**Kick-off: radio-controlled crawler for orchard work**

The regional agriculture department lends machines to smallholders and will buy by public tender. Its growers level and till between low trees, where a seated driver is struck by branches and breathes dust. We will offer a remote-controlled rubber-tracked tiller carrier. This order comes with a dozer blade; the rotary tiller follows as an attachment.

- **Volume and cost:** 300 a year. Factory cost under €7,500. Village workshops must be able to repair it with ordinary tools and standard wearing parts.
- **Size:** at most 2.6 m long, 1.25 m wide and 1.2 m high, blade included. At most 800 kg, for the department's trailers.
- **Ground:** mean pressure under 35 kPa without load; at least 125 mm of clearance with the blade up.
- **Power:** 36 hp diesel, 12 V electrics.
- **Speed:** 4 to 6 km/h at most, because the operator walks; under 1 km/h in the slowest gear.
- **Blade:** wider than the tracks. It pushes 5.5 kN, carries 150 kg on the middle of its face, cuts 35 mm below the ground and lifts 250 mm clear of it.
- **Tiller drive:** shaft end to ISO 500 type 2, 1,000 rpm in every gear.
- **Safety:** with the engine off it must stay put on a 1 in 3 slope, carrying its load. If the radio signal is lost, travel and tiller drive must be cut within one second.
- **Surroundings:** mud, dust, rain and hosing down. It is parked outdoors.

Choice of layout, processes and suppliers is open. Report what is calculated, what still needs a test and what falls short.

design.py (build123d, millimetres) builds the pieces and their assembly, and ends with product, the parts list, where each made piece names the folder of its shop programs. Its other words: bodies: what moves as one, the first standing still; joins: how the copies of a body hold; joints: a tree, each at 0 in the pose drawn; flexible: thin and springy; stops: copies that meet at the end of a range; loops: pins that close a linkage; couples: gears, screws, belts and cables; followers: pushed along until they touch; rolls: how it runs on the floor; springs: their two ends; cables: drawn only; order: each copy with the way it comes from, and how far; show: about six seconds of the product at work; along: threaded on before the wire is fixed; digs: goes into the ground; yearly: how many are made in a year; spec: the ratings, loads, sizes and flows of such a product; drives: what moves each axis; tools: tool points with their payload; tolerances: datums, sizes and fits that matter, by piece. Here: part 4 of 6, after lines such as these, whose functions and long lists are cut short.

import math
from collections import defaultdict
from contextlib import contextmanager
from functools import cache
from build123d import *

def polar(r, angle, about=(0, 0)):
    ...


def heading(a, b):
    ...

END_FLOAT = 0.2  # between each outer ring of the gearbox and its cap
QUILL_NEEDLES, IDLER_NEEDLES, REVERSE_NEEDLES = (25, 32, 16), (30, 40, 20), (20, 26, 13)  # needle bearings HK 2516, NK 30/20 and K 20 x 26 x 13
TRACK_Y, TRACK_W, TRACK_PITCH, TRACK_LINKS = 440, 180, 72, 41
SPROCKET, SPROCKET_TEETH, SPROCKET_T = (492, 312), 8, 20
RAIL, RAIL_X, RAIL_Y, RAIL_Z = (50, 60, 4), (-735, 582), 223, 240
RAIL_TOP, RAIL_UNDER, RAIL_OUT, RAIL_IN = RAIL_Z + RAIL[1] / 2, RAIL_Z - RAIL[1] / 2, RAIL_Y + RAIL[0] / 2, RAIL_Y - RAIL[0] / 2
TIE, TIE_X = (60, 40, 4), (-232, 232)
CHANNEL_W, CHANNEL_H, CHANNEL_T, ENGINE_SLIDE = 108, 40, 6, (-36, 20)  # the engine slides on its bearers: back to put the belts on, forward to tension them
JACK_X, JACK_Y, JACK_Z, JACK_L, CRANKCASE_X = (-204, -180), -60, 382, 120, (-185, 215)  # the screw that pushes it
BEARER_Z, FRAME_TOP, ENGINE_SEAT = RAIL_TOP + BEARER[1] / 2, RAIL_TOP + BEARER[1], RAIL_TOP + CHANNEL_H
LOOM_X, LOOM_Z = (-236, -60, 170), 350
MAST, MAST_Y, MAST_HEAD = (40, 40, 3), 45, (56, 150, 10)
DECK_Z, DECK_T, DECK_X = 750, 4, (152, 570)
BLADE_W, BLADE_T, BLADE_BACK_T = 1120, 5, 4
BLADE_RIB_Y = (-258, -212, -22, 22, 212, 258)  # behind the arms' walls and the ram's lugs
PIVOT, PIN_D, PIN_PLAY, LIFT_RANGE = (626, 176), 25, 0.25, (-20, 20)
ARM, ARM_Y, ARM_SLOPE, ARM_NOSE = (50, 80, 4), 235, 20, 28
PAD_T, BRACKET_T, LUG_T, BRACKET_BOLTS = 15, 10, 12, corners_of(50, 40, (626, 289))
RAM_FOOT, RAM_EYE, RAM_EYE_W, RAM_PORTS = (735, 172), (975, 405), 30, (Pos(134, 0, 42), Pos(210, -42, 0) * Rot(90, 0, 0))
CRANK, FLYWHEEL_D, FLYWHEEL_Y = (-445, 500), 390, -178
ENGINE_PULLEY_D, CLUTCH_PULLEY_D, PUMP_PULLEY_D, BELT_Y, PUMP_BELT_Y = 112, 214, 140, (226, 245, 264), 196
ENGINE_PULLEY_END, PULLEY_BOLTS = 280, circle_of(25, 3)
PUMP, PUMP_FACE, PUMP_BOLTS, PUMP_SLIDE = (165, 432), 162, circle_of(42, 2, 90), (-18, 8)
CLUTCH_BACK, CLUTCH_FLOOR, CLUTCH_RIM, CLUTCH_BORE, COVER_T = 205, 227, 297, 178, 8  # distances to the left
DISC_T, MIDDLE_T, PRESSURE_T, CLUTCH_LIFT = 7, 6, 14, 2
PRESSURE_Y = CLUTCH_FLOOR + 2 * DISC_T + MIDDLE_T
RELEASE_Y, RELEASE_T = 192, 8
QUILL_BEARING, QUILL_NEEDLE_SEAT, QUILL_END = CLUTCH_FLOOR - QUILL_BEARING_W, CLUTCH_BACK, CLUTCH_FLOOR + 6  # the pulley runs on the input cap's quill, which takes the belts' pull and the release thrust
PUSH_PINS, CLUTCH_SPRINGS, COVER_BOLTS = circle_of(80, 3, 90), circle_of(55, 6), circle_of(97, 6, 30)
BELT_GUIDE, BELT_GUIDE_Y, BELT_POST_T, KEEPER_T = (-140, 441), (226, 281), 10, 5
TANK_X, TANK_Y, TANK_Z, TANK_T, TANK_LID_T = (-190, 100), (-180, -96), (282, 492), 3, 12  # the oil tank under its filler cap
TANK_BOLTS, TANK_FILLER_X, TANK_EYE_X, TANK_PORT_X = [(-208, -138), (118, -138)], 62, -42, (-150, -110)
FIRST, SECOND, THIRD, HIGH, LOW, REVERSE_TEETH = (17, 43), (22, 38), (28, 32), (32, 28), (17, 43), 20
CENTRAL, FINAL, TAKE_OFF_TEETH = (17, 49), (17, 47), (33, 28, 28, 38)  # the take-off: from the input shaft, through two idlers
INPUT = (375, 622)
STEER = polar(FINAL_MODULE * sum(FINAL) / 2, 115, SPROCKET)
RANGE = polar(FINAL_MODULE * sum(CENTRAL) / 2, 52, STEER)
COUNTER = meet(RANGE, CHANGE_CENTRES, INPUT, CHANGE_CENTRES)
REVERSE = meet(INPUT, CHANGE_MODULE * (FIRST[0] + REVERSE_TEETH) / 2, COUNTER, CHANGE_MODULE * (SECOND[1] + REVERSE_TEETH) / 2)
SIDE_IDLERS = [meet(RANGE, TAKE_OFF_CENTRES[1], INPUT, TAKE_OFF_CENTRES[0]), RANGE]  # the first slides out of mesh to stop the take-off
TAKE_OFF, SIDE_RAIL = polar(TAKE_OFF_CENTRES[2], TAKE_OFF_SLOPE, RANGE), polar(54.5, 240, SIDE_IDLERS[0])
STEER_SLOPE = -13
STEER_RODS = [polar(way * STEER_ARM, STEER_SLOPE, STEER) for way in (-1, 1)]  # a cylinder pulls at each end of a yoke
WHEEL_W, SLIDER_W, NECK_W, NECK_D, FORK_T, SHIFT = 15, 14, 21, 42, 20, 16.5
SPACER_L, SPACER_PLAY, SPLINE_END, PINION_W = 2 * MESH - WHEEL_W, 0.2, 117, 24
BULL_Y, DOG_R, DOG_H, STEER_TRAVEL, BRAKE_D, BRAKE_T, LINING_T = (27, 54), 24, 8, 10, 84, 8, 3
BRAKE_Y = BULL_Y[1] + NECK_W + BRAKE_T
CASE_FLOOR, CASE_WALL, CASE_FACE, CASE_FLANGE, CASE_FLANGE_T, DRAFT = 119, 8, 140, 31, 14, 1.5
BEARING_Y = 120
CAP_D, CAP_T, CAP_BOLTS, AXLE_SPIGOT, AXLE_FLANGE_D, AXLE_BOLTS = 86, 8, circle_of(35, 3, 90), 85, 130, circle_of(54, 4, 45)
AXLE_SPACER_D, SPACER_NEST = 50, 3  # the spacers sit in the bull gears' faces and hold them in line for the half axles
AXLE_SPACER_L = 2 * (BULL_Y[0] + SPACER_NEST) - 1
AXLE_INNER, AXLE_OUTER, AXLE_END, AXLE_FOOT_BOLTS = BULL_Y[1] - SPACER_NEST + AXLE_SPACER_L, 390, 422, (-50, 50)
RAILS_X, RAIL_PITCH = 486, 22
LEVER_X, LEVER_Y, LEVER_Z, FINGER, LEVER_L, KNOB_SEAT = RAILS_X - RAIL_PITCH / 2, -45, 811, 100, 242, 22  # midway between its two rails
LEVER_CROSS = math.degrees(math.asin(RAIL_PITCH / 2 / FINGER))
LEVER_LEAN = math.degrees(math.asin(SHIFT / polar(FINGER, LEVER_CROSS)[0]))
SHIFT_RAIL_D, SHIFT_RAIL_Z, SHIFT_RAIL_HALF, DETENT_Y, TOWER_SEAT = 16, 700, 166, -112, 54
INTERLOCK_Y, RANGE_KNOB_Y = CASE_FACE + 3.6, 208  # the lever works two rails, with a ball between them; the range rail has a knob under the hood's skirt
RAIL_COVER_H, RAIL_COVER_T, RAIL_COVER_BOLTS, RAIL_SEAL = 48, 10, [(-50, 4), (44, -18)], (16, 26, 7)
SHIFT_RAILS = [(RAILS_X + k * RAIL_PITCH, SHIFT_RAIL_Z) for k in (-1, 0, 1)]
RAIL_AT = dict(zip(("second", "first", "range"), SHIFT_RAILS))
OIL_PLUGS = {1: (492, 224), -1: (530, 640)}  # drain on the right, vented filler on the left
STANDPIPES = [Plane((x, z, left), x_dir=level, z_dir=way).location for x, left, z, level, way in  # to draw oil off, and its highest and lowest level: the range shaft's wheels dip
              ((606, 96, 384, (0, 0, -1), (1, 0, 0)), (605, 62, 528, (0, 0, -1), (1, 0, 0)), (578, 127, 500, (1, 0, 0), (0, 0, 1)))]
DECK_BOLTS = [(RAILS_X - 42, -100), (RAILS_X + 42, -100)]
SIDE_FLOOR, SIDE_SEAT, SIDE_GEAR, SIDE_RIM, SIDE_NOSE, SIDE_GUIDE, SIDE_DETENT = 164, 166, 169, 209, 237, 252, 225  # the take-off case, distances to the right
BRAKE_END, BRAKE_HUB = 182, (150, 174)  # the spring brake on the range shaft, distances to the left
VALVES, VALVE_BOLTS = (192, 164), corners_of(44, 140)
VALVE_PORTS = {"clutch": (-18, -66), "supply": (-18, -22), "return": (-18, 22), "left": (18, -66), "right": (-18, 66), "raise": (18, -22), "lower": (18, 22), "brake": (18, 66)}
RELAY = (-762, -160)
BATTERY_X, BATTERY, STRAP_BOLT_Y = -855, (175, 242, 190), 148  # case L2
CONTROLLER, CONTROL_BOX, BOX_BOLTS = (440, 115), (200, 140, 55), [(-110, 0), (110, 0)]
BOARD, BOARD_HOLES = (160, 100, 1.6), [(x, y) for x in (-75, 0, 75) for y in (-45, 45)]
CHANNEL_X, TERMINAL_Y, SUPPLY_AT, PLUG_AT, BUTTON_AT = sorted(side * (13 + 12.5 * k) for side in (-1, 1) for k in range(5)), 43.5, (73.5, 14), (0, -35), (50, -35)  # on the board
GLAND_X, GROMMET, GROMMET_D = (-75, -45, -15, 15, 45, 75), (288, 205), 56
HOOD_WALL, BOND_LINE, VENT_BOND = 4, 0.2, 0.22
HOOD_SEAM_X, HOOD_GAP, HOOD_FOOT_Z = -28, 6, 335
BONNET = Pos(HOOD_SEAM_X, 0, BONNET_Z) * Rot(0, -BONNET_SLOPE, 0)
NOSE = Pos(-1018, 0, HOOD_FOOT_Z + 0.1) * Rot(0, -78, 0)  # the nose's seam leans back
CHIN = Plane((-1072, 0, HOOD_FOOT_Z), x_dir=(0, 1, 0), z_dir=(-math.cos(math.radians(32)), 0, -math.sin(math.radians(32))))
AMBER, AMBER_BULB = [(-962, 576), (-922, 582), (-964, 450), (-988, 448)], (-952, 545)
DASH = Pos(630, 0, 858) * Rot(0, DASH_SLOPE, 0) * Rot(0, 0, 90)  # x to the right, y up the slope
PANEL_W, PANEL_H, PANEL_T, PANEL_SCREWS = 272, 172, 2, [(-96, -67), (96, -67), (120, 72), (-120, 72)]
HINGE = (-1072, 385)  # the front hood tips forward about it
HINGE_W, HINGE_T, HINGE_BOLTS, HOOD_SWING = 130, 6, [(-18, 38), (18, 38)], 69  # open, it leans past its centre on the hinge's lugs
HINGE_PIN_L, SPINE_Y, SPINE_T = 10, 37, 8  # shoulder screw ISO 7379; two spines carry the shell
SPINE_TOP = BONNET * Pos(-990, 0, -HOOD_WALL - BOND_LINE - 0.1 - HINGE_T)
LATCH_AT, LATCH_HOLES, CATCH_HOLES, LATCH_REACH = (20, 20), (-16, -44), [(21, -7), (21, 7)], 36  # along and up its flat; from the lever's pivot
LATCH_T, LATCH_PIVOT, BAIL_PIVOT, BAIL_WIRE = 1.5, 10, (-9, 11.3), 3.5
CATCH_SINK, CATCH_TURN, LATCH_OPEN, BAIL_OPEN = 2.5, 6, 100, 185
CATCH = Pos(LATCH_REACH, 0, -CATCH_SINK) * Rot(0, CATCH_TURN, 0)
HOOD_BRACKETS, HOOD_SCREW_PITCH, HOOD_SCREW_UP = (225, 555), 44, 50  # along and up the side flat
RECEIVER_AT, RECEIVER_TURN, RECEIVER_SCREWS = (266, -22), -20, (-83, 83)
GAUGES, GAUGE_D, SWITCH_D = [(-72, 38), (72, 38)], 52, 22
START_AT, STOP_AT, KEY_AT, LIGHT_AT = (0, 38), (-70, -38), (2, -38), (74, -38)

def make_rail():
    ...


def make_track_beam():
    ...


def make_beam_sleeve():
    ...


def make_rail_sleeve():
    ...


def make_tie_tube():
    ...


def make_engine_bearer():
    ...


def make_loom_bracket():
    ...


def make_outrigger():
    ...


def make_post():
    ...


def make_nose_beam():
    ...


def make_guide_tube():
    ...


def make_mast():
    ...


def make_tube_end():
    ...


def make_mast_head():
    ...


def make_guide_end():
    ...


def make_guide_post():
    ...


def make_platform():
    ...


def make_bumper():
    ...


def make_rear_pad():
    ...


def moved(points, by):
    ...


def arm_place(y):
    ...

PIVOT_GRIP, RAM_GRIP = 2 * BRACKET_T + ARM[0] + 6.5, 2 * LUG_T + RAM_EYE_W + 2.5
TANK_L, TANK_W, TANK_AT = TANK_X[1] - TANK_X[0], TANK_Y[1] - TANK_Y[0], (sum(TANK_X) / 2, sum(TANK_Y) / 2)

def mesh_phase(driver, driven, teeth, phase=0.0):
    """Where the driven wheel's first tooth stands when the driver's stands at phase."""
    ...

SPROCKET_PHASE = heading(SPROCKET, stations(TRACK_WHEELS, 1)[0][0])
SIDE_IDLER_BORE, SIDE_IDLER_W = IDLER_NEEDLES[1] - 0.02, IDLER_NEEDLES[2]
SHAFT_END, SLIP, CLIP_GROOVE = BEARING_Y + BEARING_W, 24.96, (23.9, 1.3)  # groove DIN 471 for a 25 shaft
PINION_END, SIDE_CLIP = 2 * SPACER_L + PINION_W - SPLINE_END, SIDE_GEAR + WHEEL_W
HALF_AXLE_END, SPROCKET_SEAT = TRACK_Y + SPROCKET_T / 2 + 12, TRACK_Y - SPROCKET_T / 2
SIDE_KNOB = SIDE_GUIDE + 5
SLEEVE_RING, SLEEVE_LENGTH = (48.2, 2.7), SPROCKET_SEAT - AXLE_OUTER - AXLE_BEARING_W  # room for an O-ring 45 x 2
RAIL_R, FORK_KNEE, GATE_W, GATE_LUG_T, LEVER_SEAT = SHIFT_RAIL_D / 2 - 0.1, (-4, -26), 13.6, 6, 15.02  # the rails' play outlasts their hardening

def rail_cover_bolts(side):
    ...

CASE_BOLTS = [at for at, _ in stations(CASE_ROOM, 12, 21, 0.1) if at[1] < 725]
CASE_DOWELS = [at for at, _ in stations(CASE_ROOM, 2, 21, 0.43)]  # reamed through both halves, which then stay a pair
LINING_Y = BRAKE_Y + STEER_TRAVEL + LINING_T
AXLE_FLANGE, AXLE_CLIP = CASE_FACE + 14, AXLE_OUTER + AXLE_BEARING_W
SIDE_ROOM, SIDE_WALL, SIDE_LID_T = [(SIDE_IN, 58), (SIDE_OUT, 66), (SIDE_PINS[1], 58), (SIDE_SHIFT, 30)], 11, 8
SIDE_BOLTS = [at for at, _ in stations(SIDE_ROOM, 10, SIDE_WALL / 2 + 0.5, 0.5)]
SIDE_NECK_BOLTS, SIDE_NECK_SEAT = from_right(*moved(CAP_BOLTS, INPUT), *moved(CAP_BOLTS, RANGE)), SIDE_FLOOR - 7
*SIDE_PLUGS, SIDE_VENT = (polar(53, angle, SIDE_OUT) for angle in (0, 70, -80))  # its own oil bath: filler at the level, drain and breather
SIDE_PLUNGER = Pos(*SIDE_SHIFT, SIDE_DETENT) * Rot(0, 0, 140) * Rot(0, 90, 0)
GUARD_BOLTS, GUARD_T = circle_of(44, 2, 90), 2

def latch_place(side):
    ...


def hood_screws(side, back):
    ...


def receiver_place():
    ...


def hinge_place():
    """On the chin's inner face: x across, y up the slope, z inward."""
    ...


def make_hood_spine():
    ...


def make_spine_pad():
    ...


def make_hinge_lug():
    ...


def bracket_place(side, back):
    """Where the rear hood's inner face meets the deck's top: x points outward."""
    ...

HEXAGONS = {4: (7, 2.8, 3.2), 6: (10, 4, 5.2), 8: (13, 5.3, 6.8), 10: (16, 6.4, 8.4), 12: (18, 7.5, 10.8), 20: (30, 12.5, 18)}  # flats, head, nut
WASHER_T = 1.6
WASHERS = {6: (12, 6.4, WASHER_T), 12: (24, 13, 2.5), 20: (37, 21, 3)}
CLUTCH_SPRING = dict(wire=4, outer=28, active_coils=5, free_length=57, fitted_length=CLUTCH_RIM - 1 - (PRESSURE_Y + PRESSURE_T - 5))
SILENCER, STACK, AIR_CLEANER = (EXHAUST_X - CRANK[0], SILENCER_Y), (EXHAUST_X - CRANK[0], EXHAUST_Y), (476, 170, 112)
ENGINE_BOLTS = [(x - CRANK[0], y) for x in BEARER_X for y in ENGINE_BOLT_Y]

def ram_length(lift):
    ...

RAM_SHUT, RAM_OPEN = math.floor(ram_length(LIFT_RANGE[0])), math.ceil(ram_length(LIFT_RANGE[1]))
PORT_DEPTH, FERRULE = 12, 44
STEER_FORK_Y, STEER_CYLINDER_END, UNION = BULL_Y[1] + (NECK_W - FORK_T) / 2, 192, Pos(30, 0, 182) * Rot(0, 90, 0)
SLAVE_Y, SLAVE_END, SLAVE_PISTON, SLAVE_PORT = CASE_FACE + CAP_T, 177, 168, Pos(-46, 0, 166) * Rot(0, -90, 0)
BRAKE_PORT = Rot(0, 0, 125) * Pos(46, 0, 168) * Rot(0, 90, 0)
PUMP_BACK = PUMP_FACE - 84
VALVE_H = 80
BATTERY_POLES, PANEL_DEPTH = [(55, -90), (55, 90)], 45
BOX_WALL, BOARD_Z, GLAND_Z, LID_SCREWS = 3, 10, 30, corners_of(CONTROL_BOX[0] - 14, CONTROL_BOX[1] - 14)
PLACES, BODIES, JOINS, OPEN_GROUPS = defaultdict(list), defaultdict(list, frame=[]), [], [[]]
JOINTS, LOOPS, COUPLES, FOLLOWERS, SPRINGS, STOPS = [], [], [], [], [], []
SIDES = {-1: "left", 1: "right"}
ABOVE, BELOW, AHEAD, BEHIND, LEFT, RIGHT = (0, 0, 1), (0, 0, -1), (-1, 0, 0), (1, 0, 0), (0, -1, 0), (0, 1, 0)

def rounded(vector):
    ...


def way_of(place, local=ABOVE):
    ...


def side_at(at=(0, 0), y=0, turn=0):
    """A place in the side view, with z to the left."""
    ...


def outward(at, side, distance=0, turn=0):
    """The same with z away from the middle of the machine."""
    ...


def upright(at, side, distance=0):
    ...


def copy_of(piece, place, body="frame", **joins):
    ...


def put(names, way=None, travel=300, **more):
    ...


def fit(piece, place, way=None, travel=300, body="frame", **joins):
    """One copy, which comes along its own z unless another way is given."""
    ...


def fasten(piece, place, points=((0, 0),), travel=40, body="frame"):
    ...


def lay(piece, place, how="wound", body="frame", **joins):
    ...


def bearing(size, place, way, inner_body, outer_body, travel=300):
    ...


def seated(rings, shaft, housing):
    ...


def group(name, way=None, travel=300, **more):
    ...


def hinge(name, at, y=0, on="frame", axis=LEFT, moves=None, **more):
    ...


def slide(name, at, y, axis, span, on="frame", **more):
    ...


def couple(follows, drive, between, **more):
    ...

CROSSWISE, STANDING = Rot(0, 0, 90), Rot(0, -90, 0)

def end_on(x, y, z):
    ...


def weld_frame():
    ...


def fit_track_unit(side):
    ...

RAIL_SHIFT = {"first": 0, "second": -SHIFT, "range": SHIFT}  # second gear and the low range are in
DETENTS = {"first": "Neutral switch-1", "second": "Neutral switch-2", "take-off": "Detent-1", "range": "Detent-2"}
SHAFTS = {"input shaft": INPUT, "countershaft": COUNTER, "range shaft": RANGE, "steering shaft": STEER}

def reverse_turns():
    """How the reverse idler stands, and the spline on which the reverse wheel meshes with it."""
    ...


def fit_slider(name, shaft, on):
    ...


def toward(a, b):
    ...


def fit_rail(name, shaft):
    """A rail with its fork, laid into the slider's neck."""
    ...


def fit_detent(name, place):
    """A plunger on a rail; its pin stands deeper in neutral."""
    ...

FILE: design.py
def fit_steering_gear(side, case):
    """The gear hangs in its yoke, and the yoke on the cylinders' rods, until the shaft comes."""
    word, inward = SIDES[side], (0, -side, 0)
    lining = fit("Brake lining", outward(STEER, side, LINING_Y - LINING_T), inward, glue=case)
    with group(f"{word} dog", inward):
        gear = fit("Steering gear", outward(STEER, side), body=f"{word} dog")
        yoke = fit("Steering yoke", side_at(STEER, side * (STEER_FORK_Y + FORK_T / 2) + FORK_T / 2, STEER_SLOPE), toward((0, 0), polar(1, STEER_SLOPE - 90)), body=f"{word} steering")
    for place in steering_places(side):
        put([copy_of("Steering cylinder", place), copy_of("Steering rod", place, f"{word} steering")], (0, side, 0))
    fit("Bleed plug", place * Pos(0, 0, STEER_CYLINDER_END), travel=30)
    slide(f"{word} steering", STEER, side * CASE_FACE, (0, side, 0), (0, STEER_TRAVEL))
    slide(f"{word} dog", STEER, side * BULL_Y[1], (0, side, 0), (0, STEER_TRAVEL), "steering shaft")
    couple(f"{word} dog", f"{word} steering", [gear, yoke], ratio=1)
    STOPS.append({"joint": f"{word} dog", "at": STEER_TRAVEL, "between": [gear, lining]})


def fit_bearings(side, case):
    """Spring, washers and bearings go in from outside, through the bores."""
    spring = fit("Steering spring", outward(STEER, side, BRAKE_Y), body="steering shaft")
    SPRINGS.append({"copy": spring, "from": ["steering shaft", [STEER[0], side * SPLINE_END, STEER[1]]], "to": [f"{SIDES[side]} dog", [STEER[0], side * BRAKE_Y, STEER[1]]]})
    for name, at in SHAFTS.items():
        size = "6205 2RS" if (name, side) == ("input shaft", 1) else 6205  # it keeps the take-off's oil in
        fit("Thrust washer", outward(at, side, SPLINE_END), body=name)
        seated(bearing(size, outward(at, side, BEARING_Y), (0, side, 0), name, "frame"), f"{name.capitalize()}-1", case)


def stack_gears():
    """Each set is lowered into its bearing in the left case."""
    fit("Bull gear", side_at(SPROCKET, -BULL_Y[0], SPROCKET_PHASE), RIGHT, body="left sprocket")
    fit("Axle spacer", side_at(SPROCKET, AXLE_SPACER_L / 2), RIGHT, body="left sprocket")
    with group("steering shaft", RIGHT, 400):
        shaft = fit("Steering shaft", side_at(STEER), body="steering shaft")
        fit("Central gear", side_at(STEER, PINION_W / 2), body="steering shaft", press=shaft)
    with group("change gears", RIGHT, 400):
        with group("countershaft"):
            fit("Countershaft", side_at(COUNTER), body="countershaft")
            y = SPLINE_END
            for piece in ("Low pinion", "Gear spacer", "Third wheel", "Gear spacer", "Second wheel", "First wheel", "Gear spacer"):
                fit(piece, side_at(COUNTER, y), body="countershaft")
                y -= SPACER_L if piece == "Gear spacer" else WHEEL_W
            fit("Second wheel", side_at(COUNTER, y, reverse_turns()[1]), body="countershaft")
        with group("input shaft", toward(COUNTER, INPUT)):
            fit("Input shaft", side_at(INPUT), body="input shaft")
            fit_slider("first", INPUT, "input shaft")
            fit_slider("second", INPUT, "input shaft")
        fit_rail("second", INPUT)
        fit_rail("first", INPUT)
    with group("range shaft", RIGHT, 400):
        fit("Range shaft", side_at(RANGE), body="range shaft")
        lay("Circlip 32", side_at(RANGE, PINION_END + 1.5), "opened", "range shaft")
        fit("Drive pinion", side_at(RANGE, PINION_END), body="range shaft")
        for k in (2, 1):
            fit("Gear spacer", side_at(RANGE, k * SPACER_L - SPLINE_END), body="range shaft")
        fit_slider("range", RANGE, "range shaft")
        fit_rail("range", RANGE)
    fit("Bull gear", side_at(SPROCKET, BULL_Y[1], SPROCKET_PHASE), RIGHT, body="right sprocket")

def fit_half_axle(side):
    body, out, inward = f"{SIDES[side]} sprocket", (0, side, 0), (0, -side, 0)
    on_axle = outward(SPROCKET, side, turn=SPROCKET_PHASE)
    with group(f"{SIDES[side]} half axle", out):
        housing = fit("Axle housing", upright(SPROCKET, side))
        inner = bearing(6009, on_axle * Pos(0, 0, AXLE_INNER), inward, body, "frame")
        axle = fit("Half axle", on_axle, out, 500, body)
        outer = bearing(6009, on_axle * Pos(0, 0, AXLE_OUTER), out, body, "frame")
        seated(inner, axle, housing)
        seated(outer, axle, housing)
        lay("Circlip 75", on_axle * Pos(0, 0, AXLE_CLIP), "opened")
        ring = fit("Sleeve O-ring", on_axle * Pos(0, 0, AXLE_CLIP + SLEEVE_RING[1] / 2), body=body)
        fit("Axle seal", on_axle * Pos(0, 0, AXLE_END - 9), press=housing)
        fit("Seal sleeve", on_axle * Pos(0, 0, AXLE_CLIP), body=body, press=ring)
        fit("Sprocket", on_axle * Pos(0, 0, SPROCKET_SEAT), body=body)
        fit("Sprocket cap", on_axle * Pos(0, 0, TRACK_Y + SPROCKET_T / 2), body=body)
        fit("Bolt M12x30", on_axle * Pos(0, 0, TRACK_Y + SPROCKET_T / 2 + 24), body=body)
        fit("Axle spacer", on_axle * Pos(0, 0, BULL_Y[1] - SPACER_NEST), inward, body=body)
    for at in AXLE_BOLTS:
        put([copy_of("Bolt M10x25", outward(moved([at], SPROCKET)[0], side, AXLE_FLANGE))], path=[[0, side * 34, 0], [math.copysign(250, at[0]), 0, 0]])
    hinge(body, SPROCKET, side * TRACK_Y)


def take_off_turns():
    """How the two idlers and the take-off shaft stand."""
    axes, turns = [INPUT, *SIDE_IDLERS, TAKE_OFF], [0]
    for k in range(3):
        turns.append(mesh_phase(*axes[k:k + 2], TAKE_OFF_TEETH[k:k + 2], turns[-1]))
    return turns[1:]


def fit_take_off_idler(place, body):
    gear = fit("Take-off idler", place, body=body)
    fit("Idler needles", place, body=body, press=gear)
    return gear


def fit_take_off():
    base, turns, rail = outward((0, 0), 1), take_off_turns(), outward(SIDE_RAIL, 1)
    for at in (INPUT, RANGE):
        fit("Pilot ring", outward(at, 1, SHAFT_END + END_FLOAT))
    with group("take-off case", RIGHT):
        case = fit("Take-off case", base)
        for at in SIDE_IDLERS:
            fit("Take-off pin", outward(at, 1), press=case)
    fasten("Cap screw M8x30", base * Pos(0, 0, SIDE_NECK_SEAT), SIDE_NECK_BOLTS, 100)
    fit("Take-off spacer", outward(INPUT, 1, SHAFT_END), body="input shaft")
    gear = fit("Take-off gear", side_at(INPUT, SIDE_CLIP), RIGHT, body="input shaft")
    lay("Circlip 25", outward(INPUT, 1, SIDE_CLIP), "opened", "input shaft")
    seated(bearing("6203 2RS", outward(INPUT, 1, SIDE_RIM), RIGHT, "input shaft", "frame"), "Input shaft-1", "Take-off lid-1")
    with group("middle idler", RIGHT):
        middle = fit_take_off_idler(outward(SIDE_IDLERS[1], 1, SIDE_SEAT + 0.2, turns[1]), "middle idler")
    fit("Pin sleeve", outward(SIDE_IDLERS[1], 1, SIDE_SEAT + SIDE_IDLER_W + 0.4))
    with group("sliding idler", RIGHT):
        sliding = fit_take_off_idler(side_at(SIDE_IDLERS[0], SIDE_GEAR + SIDE_IDLER_W, turns[0]), "sliding idler")
        shifter = fit("Take-off rail", rail, toward(SIDE_IDLERS[0], SIDE_RAIL), body="take-off rail")
    with group("take-off", RIGHT):
        shaft = fit("Take-off shaft", side_at(TAKE_OFF, 0, turns[2]), body="take-off")
        fit("Take-off collar", outward(TAKE_OFF, 1, SIDE_FLOOR), LEFT, body="take-off")
        wheel = fit("Take-off wheel", side_at(TAKE_OFF, SIDE_CLIP, turns[2]), RIGHT, body="take-off")
        fit("Take-off sleeve", outward(TAKE_OFF, 1, SIDE_CLIP), body="take-off")
        seated(bearing(6205, side_at(TAKE_OFF, SIDE_FLOOR), LEFT, "take-off", "frame"), shaft, case)
        seated(bearing(6207, outward(TAKE_OFF, 1, SIDE_RIM), RIGHT, "take-off", "frame"), shaft, "Take-off lid-1")
    lid = fit("Take-off lid", base)
    fasten("Bolt M6x20", base * Pos(0, 0, SIDE_RIM + SIDE_LID_T), SIDE_BOLTS)
    fit("Take-off seal", outward(TAKE_OFF, 1, SIDE_NOSE - 7.5), press=lid)
    fit("Rail seal", rail * Pos(0, 0, SIDE_GUIDE - RAIL_SEAL[2]), press=lid)
    fit("Range knob", rail * Pos(0, 0, SIDE_KNOB), body="take-off rail")
    fit_detent("take-off", base * SIDE_PLUNGER * Pos(0, 0, DECK_Z - SHIFT_RAIL_Z))
    for at in SIDE_PLUGS:
        fit("Oil plug", base * Pos(*at, CASE_FACE) * Rot(180, 0, 0), travel=30)
    fit("Vent plug", base * Pos(*SIDE_VENT, SIDE_FLOOR - CASE_WALL) * Rot(180, 0, 0), travel=30)
    fit("Take-off guard", outward(TAKE_OFF, 1, SIDE_NOSE))
    fasten("Bolt M6x12", outward(TAKE_OFF, 1, SIDE_NOSE + GUARD_T), GUARD_BOLTS, 100)
    slide("take-off rail", SIDE_RAIL, SIDE_RIM, RIGHT, (0, SHIFT), holds_by=[DETENTS["take-off"], shifter])
    STOPS.extend({"joint": "take-off rail", "at": at, "between": [shifter, other]} for at, other in ((0, case), (SHIFT, lid)))
    hinge("sliding idler", SIDE_IDLERS[0], SIDE_CLIP, on="take-off rail")
    hinge("middle idler", SIDE_IDLERS[1], SIDE_CLIP)
    hinge("take-off", TAKE_OFF, SIDE_CLIP)
    train = [("input shaft", gear), ("sliding idler", sliding), ("middle idler", middle), ("take-off", wheel)]
    for k, ((drive, driver), (follows, follower)) in enumerate(zip(train, train[1:])):
        couple(follows, drive, [follower, driver], ratio=-TAKE_OFF_TEETH[k] / TAKE_OFF_TEETH[k + 1])


def fit_clutch():
    axis, shaft, drum, plate = side_at(INPUT), "input shaft", "clutch pulley", "pressure plate"
    with group("input cap", LEFT):
        cap = fit("Input cap", axis * Pos(0, 0, CASE_FACE))
        fit("Input seal", axis * Pos(0, 0, CASE_FACE - 2), RIGHT, press=cap)
        fit("Quill needles", axis * Pos(0, 0, QUILL_NEEDLE_SEAT), press=cap)
    put([copy_of("Clutch cylinder", axis), copy_of("Release bearing", axis, "clutch")], LEFT)
    fasten("Cap screw M8x50", axis * Pos(0, 0, SLAVE_END), CAP_BOLTS, 200)
    with group("release plate", LEFT):
        release = fit("Release plate", axis * Pos(0, 0, RELEASE_Y), body=plate)
        pins = [fit("Push pin", axis * Pos(*at), body=plate, press=release) for at in PUSH_PINS]
    lay("Circlip 40", axis * Pos(0, 0, QUILL_BEARING - 1.75), "opened")
    with group("clutch pulley", LEFT):
        pulley = fit("Clutch pulley", axis, body=drum)
        seated(bearing("6208 2RS", axis * Pos(0, 0, QUILL_BEARING), LEFT, "frame", drum), cap, pulley)
    lay("Circlip 40", axis * Pos(0, 0, CLUTCH_FLOOR), "opened")
    for piece, z, body in (("Clutch disc", 0, shaft), ("Middle plate", DISC_T, drum), ("Clutch disc", DISC_T + MIDDLE_T, shaft)):
        fit(piece, axis * Pos(0, 0, CLUTCH_FLOOR + z), body=body)
    fit("Pressure plate", axis * Pos(0, 0, PRESSURE_Y), body=plate, press=pins)
    for at in CLUTCH_SPRINGS:
        seat = axis * Pos(*at, PRESSURE_Y + PRESSURE_T - 5)
        SPRINGS.append({"copy": fit("Clutch spring", seat, body=drum), "from": [drum, rounded((seat * Pos(0, 0, CLUTCH_SPRING["fitted_length"])).position)], "to": [plate, rounded(seat.position)]})
    with group("clutch cover", LEFT):
        cover = fit("Clutch cover", axis * Pos(0, 0, CLUTCH_RIM), body=drum)
        seated(bearing("6203 2RS", axis * Pos(0, 0, CLUTCH_RIM - 3), RIGHT, shaft, drum), "Input shaft-1", cover)
    fasten("Painted bolt M8x20", axis * Pos(0, 0, CLUTCH_RIM + COVER_T), COVER_BOLTS, body=drum)
    hinge("clutch slip", INPUT, -PRESSURE_Y, on=shaft, moves=drum, holds_by=["Clutch disc-1", pulley])
    slide("clutch", INPUT, -RELEASE_Y, LEFT, (0, CLUTCH_LIFT))
    slide(plate, INPUT, -PRESSURE_Y, LEFT, (0, CLUTCH_LIFT), drum)
    FOLLOWERS.append({"joint": plate, "between": [release, "Release bearing-1"], "toward": -1})
    STOPS.append({"joint": "clutch", "at": CLUTCH_LIFT, "between": ["Release bearing-1", "Clutch cylinder-1"]})


def steering_places(side):
    """The two cylinders of one side, with their pipe unions facing each other."""
    return [outward(at, side, turn=heading(at, STEER)) for at in STEER_RODS]


def fit_rail_covers():
    front, middle, outer = SHIFT_RAILS
    at = (front[0] + RAIL_R + 3.55, front[1])
    ball = fit("Interlock ball", side_at(at, INTERLOCK_Y), ABOVE, body="interlock")
    slide("interlock", at, INTERLOCK_Y, AHEAD, (0, 1))
    FOLLOWERS.append({"joint": "interlock", "between": [ball, BODIES["first rail"][0]], "pushed": True})
    for side, word in SIDES.items():
        cover = fit(f"{word.title()} rail cover", upright(middle, side, CASE_FACE))
        fasten("Bolt M6x20", upright(middle, side, CASE_FACE + RAIL_COVER_T), rail_cover_bolts(side), 80)
    fit("Rail seal", outward(outer, 1, CASE_FACE + RAIL_COVER_H - RAIL_SEAL[2]), press=cover)
    fit("Range knob", outward(outer, 1, RANGE_KNOB_Y + RAIL_SHIFT["range"]), body="range rail")


def build_gearbox():
    for name, at in SHAFTS.items():
        hinge(name, at)
    hinge("reverse idler", REVERSE, SLIDER_W / 2 - SPLINE_END)
    left = fit("Left case", side_at())
    with group("reverse idler", RIGHT):
        fit("Reverse pin", side_at(REVERSE), press=left)
        fit("Reverse needles", side_at(REVERSE, (SLIDER_W + REVERSE_NEEDLES[2]) / 2 - SPLINE_END), body="reverse idler")
        fit("Reverse idler", side_at(REVERSE, SLIDER_W - SPLINE_END, reverse_turns()[0]), body="reverse idler")
    lay("Circlip 18", outward(REVERSE, -1, CASE_FACE), "opened")
    for at in CASE_DOWELS:
        fit("Dowel", side_at(at, 12), RIGHT, press=left)
    fit_steering_gear(-1, left)
    fit_bearings(-1, left)
    fit_half_axle(-1)
    stack_gears()
    with group("right case", RIGHT):
        right = fit("Right case", side_at())
        fit_steering_gear(1, right)
    fasten("Painted bolt M8x25", side_at(y=CASE_FLANGE_T) * Rot(180, 0, 0), [(x, -z) for x, z in CASE_BOLTS], 200)
    fit_bearings(1, right)
    fit_half_axle(1)
    for side in SIDES:
        for at in (COUNTER, STEER):
            fit("Bearing cap", upright(at, side, CASE_FACE), travel=80)
            fasten("Painted bolt M8x20", upright(at, side, CASE_FACE + CAP_T), CAP_BOLTS, 100)
        fit("Oil plug" if side > 0 else "Vent plug", outward(OIL_PLUGS[side], side, CASE_FACE), travel=30)
    for at in STANDPIPES:
        fit("Port adapter", side_at() * at)
        fit("Standpipe", side_at() * at)
    put([copy_of("Brake housing", side_at(RANGE)), copy_of("Brake hub", side_at(RANGE), "range shaft")], LEFT)
    fasten("Painted bolt M8x55", side_at(RANGE, -BRAKE_END), CAP_BOLTS, 80)
    fit_rail_covers()
    fit_take_off()
    fit_clutch()
    for name in RAIL_SHIFT:
        fit_detent(name, Pos(RAIL_AT[name][0], DETENT_Y, DECK_Z))
    ball = Pos(LEVER_X, LEVER_Y, LEVER_Z)
    with group("gear lever", ABOVE):
        tower = fit("Lever tower", Pos(LEVER_X, LEVER_Y, DECK_Z))
        put([copy_of("Lever seat", ball, press=tower), copy_of("Lever ball", LEVER, "gear lever")], ABOVE)
        fit("Gear lever", LEVER, body="gear lever", press="Lever ball-1")
        lay("Circlip 15", LEVER * Pos(0, 0, -9), "opened", "gear lever")
    fasten("Painted bolt M8x20", Pos(LEVER_X, LEVER_Y, DECK_Z + CAP_T), CAP_BOLTS, 100)
    JOINTS.append({"name": "gear lever", "type": "ball", "on": "frame", "moves": "gear lever", "at": rounded(ball.position), "axis": BEHIND,
                   "range": {"turn": [0, 2 * LEVER_LEAN], "tilt": [-0.2, 0.2], "lean": [0, 2 * LEVER_CROSS]}, "after": {"gear lever.turn": LEVER_LEAN}})
    LOOPS.append({"between": ["second rail", "gear lever"], "type": "slot", "at": rounded((LEVER * Pos(0, 0, -FINGER)).position), "axis": BEHIND, "along": ABOVE})


LEVER = Pos(LEVER_X, LEVER_Y, LEVER_Z) * Rot(-LEVER_LEAN, 0, 0) * Rot(0, LEVER_CROSS, 0)
ENGINE = Pos(CRANK[0], 0, CRANK[1])
RAM = Pos(RAM_FOOT[0], 0, RAM_FOOT[1]) * Rot(0, -heading(RAM_FOOT, RAM_EYE), 0)
BOX = Pos(*CONTROLLER, DECK_Z + DECK_T)
FUSE = Pos(BATTERY_X, 0, HOOD_FOOT_Z) * Pos(*BATTERY_POLES[1], BATTERY[2]) * CROSSWISE
TANK_TOP = TANK_Z[1] + TANK_LID_T
PORTS = {**{name: Pos(*moved([at], VALVES)[0], DECK_Z - VALVE_H) * Rot(180, 0, 0) for name, at in VALVE_PORTS.items()},
         "tank return": Pos(TANK_PORT_X[0], TANK_AT[1], TANK_TOP), "tank suction": Pos(TANK_PORT_X[1], TANK_AT[1], TANK_TOP),
         "pump in": outward(PUMP, 1, -PUMP_BACK) * Pos(-17, 0), "pump out": outward(PUMP, 1, -PUMP_BACK) * Pos(17, 0),
         "left cylinder": outward(STEER_RODS[0], -1, STEER_CYLINDER_END), "right cylinder": outward(STEER_RODS[0], 1, STEER_CYLINDER_END),
         "clutch cylinder": side_at(INPUT) * SLAVE_PORT, "brake cylinder": side_at(RANGE) * BRAKE_PORT, "ram foot": RAM * RAM_PORTS[0], "ram head": RAM * RAM_PORTS[1]}
GLANDS = [BOX * Pos(x, CONTROL_BOX[1] / 2, GLAND_Z) * Rot(-90, 0, 0) for x in GLAND_X]


def fit_hose_ends(*ports, body="frame"):
    for port in ports:
        fit("Port adapter", PORTS[port], travel=20, body=body)
        fit("Hose end", PORTS[port], travel=20, body=body)


def fit_power():
    with group("oil tank", path=[[0, 0, 10], [-20, 0, 0], [0, 0, 600]]):
        floor = fit("Tank floor", Pos(*TANK_AT, TANK_Z[0] - 4))
        walls = [fit("Tank wall", Pos(*TANK_AT, TANK_Z[0]), weld=floor)]
        walls.append(fit("Tank wall", Pos(*TANK_AT, TANK_Z[0]) * Rot(0, 0, 180), weld=[floor, walls[0]]))
        with group("tank lid", ABOVE):
            lid = fit("Tank lid", Pos(*TANK_AT, TANK_Z[1]), weld=walls)
            for x in TANK_PORT_X:
                fit("Dip tube", Pos(x, TANK_AT[1], TANK_Z[1]) * Rot(180, 0, 0), weld=lid)
        fit("Filler cap", Pos(TANK_FILLER_X, TANK_AT[1], TANK_TOP))
        fit("Eye bolt", Pos(TANK_EYE_X, TANK_AT[1], TANK_TOP))
        fit_hose_ends("tank return", "tank suction")
    fasten("Bolt M8x12", Pos(0, 0, TANK_Z[0]), TANK_BOLTS)
    put([copy_of("Pump", side_at(PUMP)), copy_of("Pump shaft", side_at(PUMP), "pump")], RIGHT, 100)
    fasten("Bolt M8x20", side_at(PUMP, -PUMP_FACE - 8), PUMP_BOLTS)
    fit("Pump pulley", side_at(PUMP), body="pump")
    fit("Washer M12", side_at(PUMP, -PUMP_BELT_Y - 12), body="pump")
    fit("Lock nut M12", side_at(PUMP, -PUMP_BELT_Y - 12 - WASHERS[12][2]), body="pump")
    fit_hose_ends("pump in", "pump out")
    with group("engine", ABOVE, 700):
        put([copy_of("Engine", ENGINE), copy_of("Flywheel", side_at(CRANK), "crankshaft"), copy_of("Fuel tank", ENGINE), copy_of("Silencer", ENGINE), copy_of("Air cleaner", ENGINE * Pos(*AIR_CLEANER)),
             copy_of("Fuel filter", ENGINE * Pos(268, 165, 26)), copy_of("Governor knob", ENGINE * Pos(176, 150, 42) * Rot(-90, 0, 0)), copy_of("Starter", ENGINE * Pos(-235, 0, -80)), copy_of("Governor actuator", ENGINE * Pos(70, 150, 76))])
        lay("Heat jacket", ENGINE, "tied")
        fit("Engine pulley", side_at(CRANK), body="crankshaft")
        fasten("Cap screw M10x30", side_at(CRANK, FLYWHEEL_Y - 14), PULLEY_BOLTS, 150, "crankshaft")
    for piece, z in (("Washer M12", 0), ("Bolt M12x25", 2.5)):
        fasten(piece, Pos(CRANK[0], 0, ENGINE_SEAT - CHANNEL_T - z) * Rot(180, 0, 0), [(x, -y) for x, y in ENGINE_BOLTS], 100)
    for x in LOOM_X:
        lay("Grommet", end_on(x, RAIL_Y, LOOM_Z), "threaded")
    lay("Pump belt", side_at(y=-PUMP_BELT_Y))
    for y in BELT_Y:
        lay("Drive belt", side_at(y=-y))
    with group("jack screw", BEHIND, 80):
        fit("Bolt M10x120", end_on(CRANK[0] + CRANKCASE_X[1] + JACK_L, JACK_Y, JACK_Z))
        fit("Nut M10", end_on(JACK_X[1], JACK_Y, JACK_Z), AHEAD)
    fit("Belt sleeve", side_at(BELT_GUIDE, -BELT_GUIDE_Y[0]))
    fit("Belt keeper", side_at(BELT_GUIDE, -BELT_GUIDE_Y[1]))
    fit("Bolt M10x70", side_at(BELT_GUIDE, -BELT_GUIDE_Y[1] - KEEPER_T))
    battery = Pos(BATTERY_X, 0, HOOD_FOOT_Z)
    fit("Battery", battery)
    fit("Battery strap", battery)
    for piece, place in (("Bolt M8x20", Pos(0, 0, 2)), ("Lock nut M8", Pos(0, 0, FRAME_TOP - HOOD_FOOT_Z) * Rot(180, 0, 0))):
        fasten(piece, battery * place, [(0, -STRAP_BOLT_Y), (0, STRAP_BOLT_Y)])
    fit("Fuse holder", FUSE, clamp="Battery-1")
    fit("Start relay", Pos(*RELAY, HOOD_FOOT_Z))
    through_bolt(6, 16, Pos(*RELAY, HOOD_FOOT_Z + 2), [(0, 0)], HOOD_FOOT_Z + 2 - FRAME_TOP)
    hinge("crankshaft", CRANK)
    hinge("pump", PUMP, -PUMP_FACE)


def fit_deck():
    top = Pos(0, 0, DECK_Z + DECK_T)
    with group("deck", way_of(LEVER), 400):
        deck = fit("Deck", Pos(0, 0, DECK_Z))
        for side in SIDES:
            for back in HOOD_BRACKETS:
                fit("Hood bracket", bracket_place(side, back), weld=deck)
        lay("Grommet", Pos(*GROMMET, DECK_Z), "threaded")
        fit("Valve bank", Pos(*VALVES, DECK_Z), BELOW)
        fasten("Bolt M8x16", top, moved(VALVE_BOLTS, VALVES))
        fit("Accumulator", Pos(*VALVES, DECK_Z))
        fit_hose_ends(*VALVE_PORTS)
    fasten("Bolt M8x16", top, [*DECK_BOLTS, (TIE_X[1], -MAST_Y), (TIE_X[1], MAST_Y)])
    with group("controller", ABOVE):
        fit("Control box", BOX)
        fit("Driver board", BOX * Pos(0, 0, BOARD_Z))
        fasten("Cap screw M3x8", BOX * Pos(0, 0, BOARD_Z + BOARD[2]), BOARD_HOLES, 80)
        for gland in GLANDS:
            fit("Cable gland", gland)
        fit("Control lid", BOX * Pos(0, 0, CONTROL_BOX[2]))
        fasten("Button screw M4x12", BOX * Pos(0, 0, CONTROL_BOX[2] + 4), LID_SCREWS)
    fasten("Button screw M4x8", BOX * Pos(0, 0, 4), BOX_BOLTS, 80)


def fit_pin(piece, place, grip, body):
    fit(piece, place, way_of(place, BELOW), grip + 30, body)
    fit("Lock nut M20", place * Pos(0, 0, grip), travel=30, body=body)


def fit_blade():
    bracket_y = RAIL_OUT + PAD_T + BRACKET_T
    for side in SIDES:
        fit("Pivot bracket", side_at(y=side * (bracket_y - BRACKET_T / 2) + BRACKET_T / 2), BEHIND)
        for piece, y in (("Washer M12", 0), ("Bolt M12x25", 2.5)):
            put([copy_of(piece, outward(at, side, bracket_y + y)) for at in BRACKET_BOLTS], (0, side, 0), 40)
    put([copy_of("Ram barrel", RAM, "ram barrel"), copy_of("Ram rod", RAM * Pos(ram_length(0), 0, 0), "ram")], BEHIND)
    with group("blade", BEHIND, 600):
        back = fit("Blade back", side_at(), body="blade")
        ribs = [fit("Blade rib", side_at(y=y + BLADE_T / 2), toward((0, 0), polar(1, 19)), body="blade", weld=back) for y in BLADE_RIB_Y]
        board = fit("Mouldboard", side_at(), BEHIND, body="blade", weld=[back, *ribs])
        for side in SIDES:
            fit("Blade end", side_at(y=side * (BLADE_W - BLADE_T) / 2 + BLADE_T / 2), (0, side, 0), body="blade", weld=[back, board])
            fit("Blade lug", side_at(y=side * (RAM_EYE_W / 2 + 1 + LUG_T / 2) + LUG_T / 2), AHEAD, body="blade", weld=back)
            arm = fit("Arm", arm_place(side * ARM_Y), AHEAD, body="blade", weld=back)
            fit("Arm bush", outward(PIVOT, side, ARM_Y - ARM[0] / 2 - 2), body="blade", weld=arm)
    for side in SIDES:
        fit_pin("Pivot pin", outward(PIVOT, -side, -bracket_y), PIVOT_GRIP, "frame")
    for at, body in ((RAM_FOOT, "frame"), (RAM_EYE, "blade")):
        fit_pin("Ram pin", outward(at, 1, -RAM_EYE_W / 2 - 1 - LUG_T), RAM_GRIP, body)
    fit_hose_ends("ram foot", "ram head", body="ram barrel")
    hinge("lift", PIVOT, moves="blade", range=LIFT_RANGE)
    hinge("ram barrel", RAM_FOOT, range=[-28, 28])
    slide("ram", RAM_FOOT, 0, way_of(RAM, BEHIND), (RAM_SHUT - ram_length(0), RAM_OPEN - ram_length(0)), "ram barrel")
    LOOPS.append({"between": ["ram", "blade"], "at": [RAM_EYE[0], 0, RAM_EYE[1]], "axis": RIGHT})


def through_bolt(d, length, place, points, grip, body="frame"):
    fasten(f"Button screw M{d}x{length}", place, points, 30, body)
    fasten(f"Lock nut M{d}", place * Pos(0, 0, -grip) * Rot(180, 0, 0), [(x, -y) for x, y in points], 14, body)


def fit_hoods():
    with group("hood frame", AHEAD):
        plate = fit("Hood hinge", hinge_place(), body="hood")
        spines = [fit("Hood spine", side_at(y=side * SPINE_Y + SPINE_T / 2), BEHIND, body="hood", weld=plate) for side in SIDES]
        pad = fit("Spine pad", SPINE_TOP, body="hood", weld=spines)
    STOPS.append({"joint": "hood", "at": HOOD_SWING, "between": [plate, "Hinge lug-1"]})
    for side in SIDES:
        fit("Shoulder screw", outward(HINGE, side, HINGE_W / 2 + 0.5), travel=60)
    with group("front hood", path=[[-44, 0, 0], [0, 0, 700]]):
        nose = fit("Nose", NOSE, body="hood", glue=pad)
        flanks = {side: fit(f"{word.title()} flank", Pos(), (0, side, 0), body="hood", weld=nose) for side, word in SIDES.items()}  # hot-gas seams, inside
        fit("Bonnet", BONNET, body="hood", weld=flanks.values())
        fit("Grille", Pos(), AHEAD, body="hood", glue=nose)
        for side, word in SIDES.items():
            fit(f"{word.title()} vent", Pos(), (0, side, 0), body="hood", glue=flanks[side])
            fit(f"{word.title()} amber lamp", Pos(), (0, side, 0), body="hood", glue=flanks[side])
            fit(f"{word.title()} headlamp", Pos(), AHEAD, body="hood", glue=nose)
            catch = latch_place(side) * CATCH
            fit("Latch catch", catch, body="hood")
            through_bolt(4, 12, catch * Pos(0, 0, LATCH_T), CATCH_HOLES, HOOD_WALL + LATCH_T, "hood")
    for piece, z in (("Washer M6", 0), ("Hood screw", WASHER_T)):
        fasten(piece, CHIN.location * Pos(0, 0, z), [(y, -up) for y, up in HINGE_BOLTS], body="hood")
    with group("rear hood", path=[[0, 0, 20], [0, -4, 36], [0, 0, 12], [0, 10, 50], [0, 0, 400]]):
        hood = fit("Rear hood", Pos())
        panel = fit("Panel", DASH)
        fasten("Washer M6", DASH * Pos(0, 0, -HOOD_WALL) * Rot(0, 180, 0), PANEL_SCREWS, 14)
        through_bolt(6, 16, DASH * Pos(0, 0, PANEL_T), PANEL_SCREWS, HOOD_WALL + PANEL_T + WASHER_T)
        for piece, at in (*(("Gauge", at) for at in GAUGES), ("Start button", START_AT), ("Stop button", STOP_AT), ("Key switch", KEY_AT), ("Light switch", LIGHT_AT)):
            fit(piece, DASH * Pos(*at, PANEL_T))
            fit("Gauge nut" if piece == "Gauge" else "Switch nut", DASH * Pos(*at) * Rot(180, 0, 0), travel=60)
        put([copy_of("Receiver", receiver_place()), copy_of("Receiver lid", receiver_place())], way_of(receiver_place()))
        through_bolt(4, 12, receiver_place() * Pos(0, 0, 3), [(x, 0) for x in RECEIVER_SCREWS], HOOD_WALL + 3)
        for side, word in SIDES.items():
            fit(f"{word.title()} seam strip", Pos(), AHEAD, glue=hood)
            fit("Nut plate", latch_place(side) * Pos(0, 0, -HOOD_WALL) * Rot(180, 0, 0), travel=100, glue=hood)
    for side, word in SIDES.items():
        place, lever, bail = latch_place(side), f"{word} latch", f"{word} bail"
        put([copy_of("Latch base", place), copy_of("Latch lever", place, lever), copy_of("Latch bail", place, bail)], path=[way_of(place, (3, 0, 0.5)), way_of(place, (0, 0, 200))])
        fasten("Button screw M4x12", place * Pos(0, 0, 4), [(x, 0) for x in LATCH_HOLES], 60)
        JOINTS.append({"name": lever, "type": "hinge", "on": "frame", "moves": lever, "at": rounded((place * Pos(0, 0, LATCH_PIVOT)).position), "axis": way_of(place, RIGHT), "range": [0, LATCH_OPEN]})
        JOINTS.append({"name": bail, "type": "hinge", "on": lever, "moves": bail, "at": rounded((place * Pos(BAIL_PIVOT[0], 0, BAIL_PIVOT[1])).position), "axis": way_of(place, LEFT), "range": [0, BAIL_OPEN]})
        FOLLOWERS.append({"joint": bail, "between": [BODIES[bail][0], f"Latch catch-{(side + 3) // 2}"], "pushed": True})
        for back in HOOD_BRACKETS:
            for at in hood_screws(side, back):
                fit("Washer M6", at, travel=30)
                fit("Hood screw", at * Pos(0, 0, WASHER_T), travel=30)
    fit("Nut M12", LEVER * Pos(0, 0, LEVER_L - KNOB_SEAT - HEXAGONS[12][2]), body="gear lever")
    fit("Knob", LEVER * Pos(0, 0, LEVER_L), body="gear lever")
    hinge("hood", HINGE, range=[0, HOOD_SWING], after={f"{word} {part}": angle for word in SIDES.values() for part, angle in (("latch", LATCH_OPEN), ("bail", BAIL_OPEN))})


weld_frame()
with group("gearbox", ABOVE, 700):
    build_gearbox()
    fit_hose_ends("left cylinder", "right cylinder", "clutch cylinder", "brake cylinder")
AXLE_FEET = [(x, side * RAIL_Y) for x in AXLE_FOOT_BOLTS for side in SIDES]
fasten("Bolt M12x120", Pos(SPROCKET[0], 0, RAIL_UNDER) * Rot(180, 0, 0), AXLE_FEET, 130)
for x, y in AXLE_FEET:
    put([copy_of("Lock nut M12", Pos(SPROCKET[0] + x, y, SPROCKET[1]))], path=[[0, 0, 60], [400, 0, 0]])
fit_track_unit(-1)
fit_track_unit(1)
fit_power()
fit_deck()
fit_blade()
lay("Track", side_at(y=-TRACK_Y))
lay("Track", side_at(y=TRACK_Y))
fit_hoods()

# The drive, from the sprockets back to the engine, in second gear and the low range
couple("steering shaft", "left sprocket", ["Steering gear-1", "Bull gear-1"], ratio=-FINAL[1] / FINAL[0])
couple("right sprocket", "steering shaft", ["Bull gear-2", "Steering gear-2"], ratio=-FINAL[0] / FINAL[1])
couple("range shaft", "steering shaft", ["Drive pinion-1", "Central gear-1"], ratio=-CENTRAL[1] / CENTRAL[0])
couple("countershaft", "range shaft", ["Low pinion-1", "Range slider-1"], ratio=-LOW[1] / LOW[0])
couple("reverse idler", "countershaft", ["Reverse idler-1", "Second wheel-2"], ratio=-SECOND[1] / REVERSE_TEETH)
couple("input shaft", "countershaft", ["Second slider-1", "Second wheel-1"], ratio=-SECOND[1] / SECOND[0])
couple("crankshaft", "input shaft", ["Engine pulley-1", "Clutch pulley-1"], belt="Drive belt-1")
couple("pump", "crankshaft", ["Pump pulley-1", "Engine pulley-1"], belt="Pump belt-1")
for gear in RAIL_SHIFT:
    couple(f"{gear} slider", f"{gear} rail", [f"{gear.title()} slider-1", f"{gear.title()} fork-1"], ratio=1)


# ---- Hoses and cables
LIVE = "#b3261e rubber"


def end(place, length=0.0, body="frame", inward=False):
    """Where a hose or cable leaves a fitting along its z, or enters it."""
    return [body, rounded((place * Pos(0, 0, length)).position), way_of(place, BELOW if inward else ABOVE)]


def run(d, start, points, finish, colour="black rubber"):
    """A hose or cable between two ends; on the way it points from the last point to the next."""
    stops = [start, *([p[0], list(p[1:])] if isinstance(p[0], str) else ["frame", list(p)] for p in points), finish]
    for before, here, after in zip(stops, stops[1:-1], stops[2:]):
        here.append(rounded(((Vector(*here[1]) - Vector(*before[1])).normalized() + (Vector(*after[1]) - Vector(*here[1])).normalized()).normalized()))
    return {"d": d, "finish": colour, "through": stops}


def hose(start, points, finish, d=14):
    return run(d, end(PORTS[start], FERRULE), points, end(PORTS[finish], FERRULE, "ram barrel" if finish.startswith("ram") else "frame", True))


def terminal(at, way, body="frame"):
    return [body, list(at), list(way)]

def behind_panel(at, aside=(0, 0), inward=True):
    return end(DASH * Pos(at[0] + aside[0], at[1] + aside[1], PANEL_T) * Rot(180, 0, 0), PANEL_DEPTH, inward=inward)


def under_panel(x, y, depth):
    return tuple(rounded((DASH * Pos(x, y, -PANEL_DEPTH - depth)).position))


def bridge(start, aside, finish, other, depth=24, d=3):
    """A short wire from one switch or gauge to the next."""
    middle = [(start[k] + aside[k] + finish[k] + other[k]) / 2 for k in (0, 1)]
    return run(d, behind_panel(start, aside, False), [under_panel(*middle, depth)], behind_panel(finish, other), LIVE)


def loom(row, lane, first=0):
    """One place in the bundle that runs along the right rail and up through the deck."""
    return [(x - 9 * row, y + 9 * lane, z + 9 * row * (z < 700)) for x, y, z in LOOM[first:]]


def to_box(d, start, points, number, aside=0, colour="black rubber"):
    """A cable that goes on through one of the control box's glands."""
    outside, inside = (end(GLANDS[number] * Pos(aside, 0), length, inward=True) for length in (20, -8))
    cable = run(d, start, points, outside, colour)
    cable["through"].append(inside)
    return cable


def board_lead(number, points, at, way, d=2, aside=0, colour=LIVE):
    """From a gland to a terminal on the board; the points are measured from the middle of the board's face."""
    place = lambda p: tuple(rounded((BOX * Pos(0, 0, BOARD_Z + BOARD[2]) * Pos(*p)).position))
    return run(d, end(GLANDS[number] * Pos(aside, 0), -8, inward=True), [place(p) for p in points], terminal(place(at), way), colour)


def switch_top(rail, aside, way=ABOVE):
    return terminal((RAIL_AT[rail][0] + aside, DETENT_Y, DECK_Z), way)


def relay_top(x, y, way=BELOW):
    return terminal((RELAY[0] - 30 + x, RELAY[1] + y, HOOD_FOOT_Z + 50), way)


def on_hood(*points):
    return [("hood", *at) for at in points]


LOOM = [(-620, 215, 352), *((x, RAIL_Y, LOOM_Z) for x in LOOM_X), (GROMMET[0] - 8, 222, 470), (*GROMMET, 680), (*GROMMET, DECK_Z + 14)]
HOSES = [hose("tank suction", [(-58, -138, 600), (50, -110, 596), (132, -30, 562), (148, 22, 488)], "pump in"),
         hose("pump out", [(182, 60, 447), (176, 133, 530)], "supply"),
         hose("return", [(150, 150, 564), (112, 75, 572), (60, -10, 602), (-10, -88, 622), (-95, -134, 622)], "tank return"),
         hose("clutch", [(176, 48, 576), (186, -60, 596), (222, -146, 618)], "clutch cylinder", 12),
         hose("left", [(244, 92, 560), (278, 30, 534), (274, -100, 515), (266, -215, 456), (316, -288, 445)], "left cylinder", 12),
         hose("right", [(202, 260, 515), (305, 294, 452)], "right cylinder", 12),
         hose("brake", [(240, 212, 566), (268, 130, 552), (272, 30, 590), (272, -70, 640), (310, -140, 692), (400, -168, 686)], "brake cylinder", 12),
         *(run(6, end(front * UNION), [], end(back * UNION, inward=True), "blackened steel") for front, back in map(steering_places, SIDES)),
         hose("raise", [(222, 143, 596), (250, 146, 586), (278, 149, 597), (290, 152, 626), (292, 156, 680), (345, 160, 731), (400, 160, 734), (500, 160, 733), (580, 128, 712), (616, 30, 655), (628, -30, 585), (648, -26, 474), (700, -8, 388)], "ram foot"),
         hose("lower", [(228, 176, 480), (272, 100, 395), (278, -50, 388), (298, -150, 445), (366, -206, 480), (480, -212, 468), (548, -192, 422), (616, -160, 368), (701, -150, 353), ("ram barrel", 815, -150, 344)], "ram head")]
WIRES = [run(9, terminal((-784, 90, 537), BEHIND), [(-712, 92, 505)], terminal((-680, 44, 482), LEFT), LIVE),  # battery to starter
         run(9, terminal((-791, -90, 534), BEHIND), [(-710, -82, 548)], terminal((-630, -70, 560), BEHIND)),  # earth strap
         run(5, terminal((-800, 106, 537), RIGHT), [(-775, 175, 490), (-715, 208, 385), *loom(0, 0), (330, 170, 830), (470, 40, 832), (560, 6, 782)], behind_panel(KEY_AT, (0, 6)), LIVE),
         to_box(3.6, terminal((-800, -99, 534), LEFT), [(-760, -130, 500), (-745, -60, 365), (-735, 150, 352), *loom(-1, 1), (345, 246, 812), (495, 242, 806)], 5, -2),
         bridge(KEY_AT, (-6, 0), STOP_AT, (6, 0), 26, 4),
         to_box(3.6, behind_panel(STOP_AT, (0, -6), False), [(596, -50, 765), (590, 100, 764), (572, 195, 806), (538, 234, 806)], 5, 2, LIVE),
         to_box(3.6, behind_panel(START_AT, inward=False), [(540, 30, 822), (520, 150, 830), (505, 226, 826), (490, 232, 798)], 4, 2),
         run(3, switch_top("second", 0), [(RAILS_X - 12, DETENT_Y, DECK_Z + 16)], switch_top("first", -2, BELOW)),
         to_box(3.6, switch_top("first", 2), [(515, -102, 790), (536, -45, 790), (522, 30, 826), (490, 150, 832), (480, 222, 824), (481, 230, 798)], 4, -2),
         run(4, terminal((-684, 38, 482), AHEAD), [(-742, 0, 462), (-756, -100, 440), (-776, -150, 420)], relay_top(8, 8), LIVE),  # the starter's stud to the relay
         run(4, terminal((-680, 30, 498), RIGHT), [(-700, 54, 512), (-732, 20, 500), (-748, -110, 470), (-774, -166, 430)], relay_top(8, -8), LIVE),  # its solenoid
         to_box(3.6, relay_top(-8, 8, ABOVE), [(-785, -140, 412), (-752, -100, 392), (-738, -40, 356), (-722, 140, 348), *loom(1, -1), (330, 222, 842), (440, 236, 832)], 3, 2),  # its coil
         bridge(KEY_AT, (6, 0), LIGHT_AT, (-6, 0)),
         bridge(KEY_AT, (5, 5), GAUGES[1], (-12, -10), 30),
         bridge(GAUGES[1], (-12, 16), GAUGES[0], (12, 16), 36),
         run(3, terminal((-150, 120, 660), RIGHT), [(-135, 210, 620), (-130, 222, 420), *loom(1, 0, 2), (315, 175, 840), (440, 90, 850), (520, 76, 830)], behind_panel(GAUGES[1], (6, 0))),  # water temperature
         run(3, terminal((-215, 165, 400), BELOW), [(-170, 200, 366), *loom(0, -1, 2), (312, 140, 822), (390, 10, 824), (510, -14, 796), (540, -50, 812)], behind_panel(GAUGES[0], (-6, 0))),  # oil pressure
         to_box(3.6, terminal((-57, 150, 458), RIGHT), [(-30, 215, 430), (60, 228, 372), *loom(1, 1, 3), (325, 238, 824), (432, 244, 816)], 3, -2),  # run solenoid
         to_box(6, terminal((-495, 170, 576), AHEAD), [(-565, 172, 574), (-650, 195, 540), (-676, 222, 400), *loom(0, 1), (338, 230, 832), (406, 238, 816)], 2),  # governor actuator
         to_box(7.5, terminal((VALVES[0] + 14, VALVES[1] + 90, DECK_Z - 34), (0.8, 0.6, 0)), [(262, 266, 700), (GROMMET[0] + 9, GROMMET[1] + 8, 720), *loom(-1, 0, 6), (335, 232, 798), (374, 246, 790)], 1),  # valve coils
         to_box(6, end(receiver_place() * Rot(180, 0, 0), 22), [(280, 10, 870), (345, 160, 856), (361, 228, 846), (363, 236, 800)], 0),
         board_lead(0, [(-72, 40, 26), (-40, -10, 34)], (*PLUG_AT, 8), BELOW, 4, colour="black rubber"),
         board_lead(4, [(48, 40, 28), (52, -10, 34)], (*BUTTON_AT, 8), BELOW, 3, 2, "black rubber"),
         *(board_lead(number, [], (x, TERMINAL_Y + 6, 6), LEFT) for number, x in zip((1, 1, 1, 1, 1, 2, 2, 3, 3, 4), CHANNEL_X)),
         *(board_lead(5, [(80 + aside, 46, 16), (90 - aside / 2, 28, 9)], (SUPPLY_AT[0] + 6, SUPPLY_AT[1] + pole, 6), AHEAD, 3, aside, colour) for aside, pole, colour in ((-2, 0, "black rubber"), (2, 5, LIVE))),
         run(3, terminal((-1010, 112, 622), BEHIND, "hood"), [*on_hood((-985, 112, 580), (-1045, 96, 430)), (-1030, 96, 368), (-880, 190, 343), *loom(-1, -1), (335, 196, 826), (530, 150, 830), (580, 90, 785)], behind_panel(LIGHT_AT, (6, 0)), LIVE),
         run(3, terminal((-1010, -112, 622), BEHIND, "hood"), [*on_hood((-985, -112, 580), (-1045, -96, 430)), (-1030, -96, 368), (-965, -125, 400), (-930, -130, 540), (-850, -94, 540)], terminal((-809, -90, 534), BEHIND)),
         run(4, terminal((-1010, 95, 630), BEHIND, "hood"), on_hood((-965, 0, 630)), terminal((-1010, -95, 630), AHEAD, "hood")),
         *(run(4, terminal((-1010, side * 118, 638), BEHIND, "hood"), on_hood((-955, side * 150, 600)), terminal((AMBER_BULB[0], side * 205, AMBER_BULB[1]), (0, side, 0), "hood")) for side in SIDES)]
if __name__ == "__main__":
    assembly = Compound(children=[
        *[place * make_tie_tube() for place in PLACES["Tie tube"]],  # Tie tube
        *[place * make_rail() for place in PLACES["Rail"]],  # Rail
        *[place * make_engine_bearer() for place in PLACES["Engine bearer"]],  # Engine bearer
        *[place * make_track_beam() for place in PLACES["Track beam"]],  # Track beam
        *[place * make_beam_sleeve() for place in PLACES["Beam sleeve"]],  # Beam sleeve
        *[place * make_rail_sleeve() for place in PLACES["Rail sleeve"]],  # Rail sleeve
        *[place * make_outrigger() for place in PLACES["Outrigger"]],  # Outrigger
        *[place * make_post() for place in PLACES["Post"]],  # Post
        *[place * make_tube_end() for place in PLACES["Tube end"]],  # Tube end
        *[place * make_guide_post() for place in PLACES["Guide post"]],  # Guide post
        *[place * make_guide_end() for place in PLACES["Guide end"]],  # Guide end
        *[place * make_guide_tube() for place in PLACES["Guide tube"]],  # Guide tube
        *[place * make_rear_pad() for place in PLACES["Rear pad"]],  # Rear pad
        *[place * make_nose_beam() for place in PLACES["Nose beam"]],  # Nose beam
        *[place * make_loom_bracket() for place in PLACES["Loom bracket"]],  # Loom bracket
        *[place * make_hood_spine() for place in PLACES["Hood spine"]],  # Hood spine
        *[place * make_spine_pad() for place in PLACES["Spine pad"]],  # Spine pad
        *[place * make_platform() for place in PLACES["Platform"]],  # Platform
        *[place * make_bumper() for place in PLACES["Bumper"]],  # Bumper
        *[place * make_hinge_lug() for place in PLACES["Hinge lug"]],  # Hinge lug
        *[place * make_mast() for place in PLACES["Mast"]],  # Mast
        *[place * make_mast_head() for place in PLACES["Mast head"]],  # Mast head
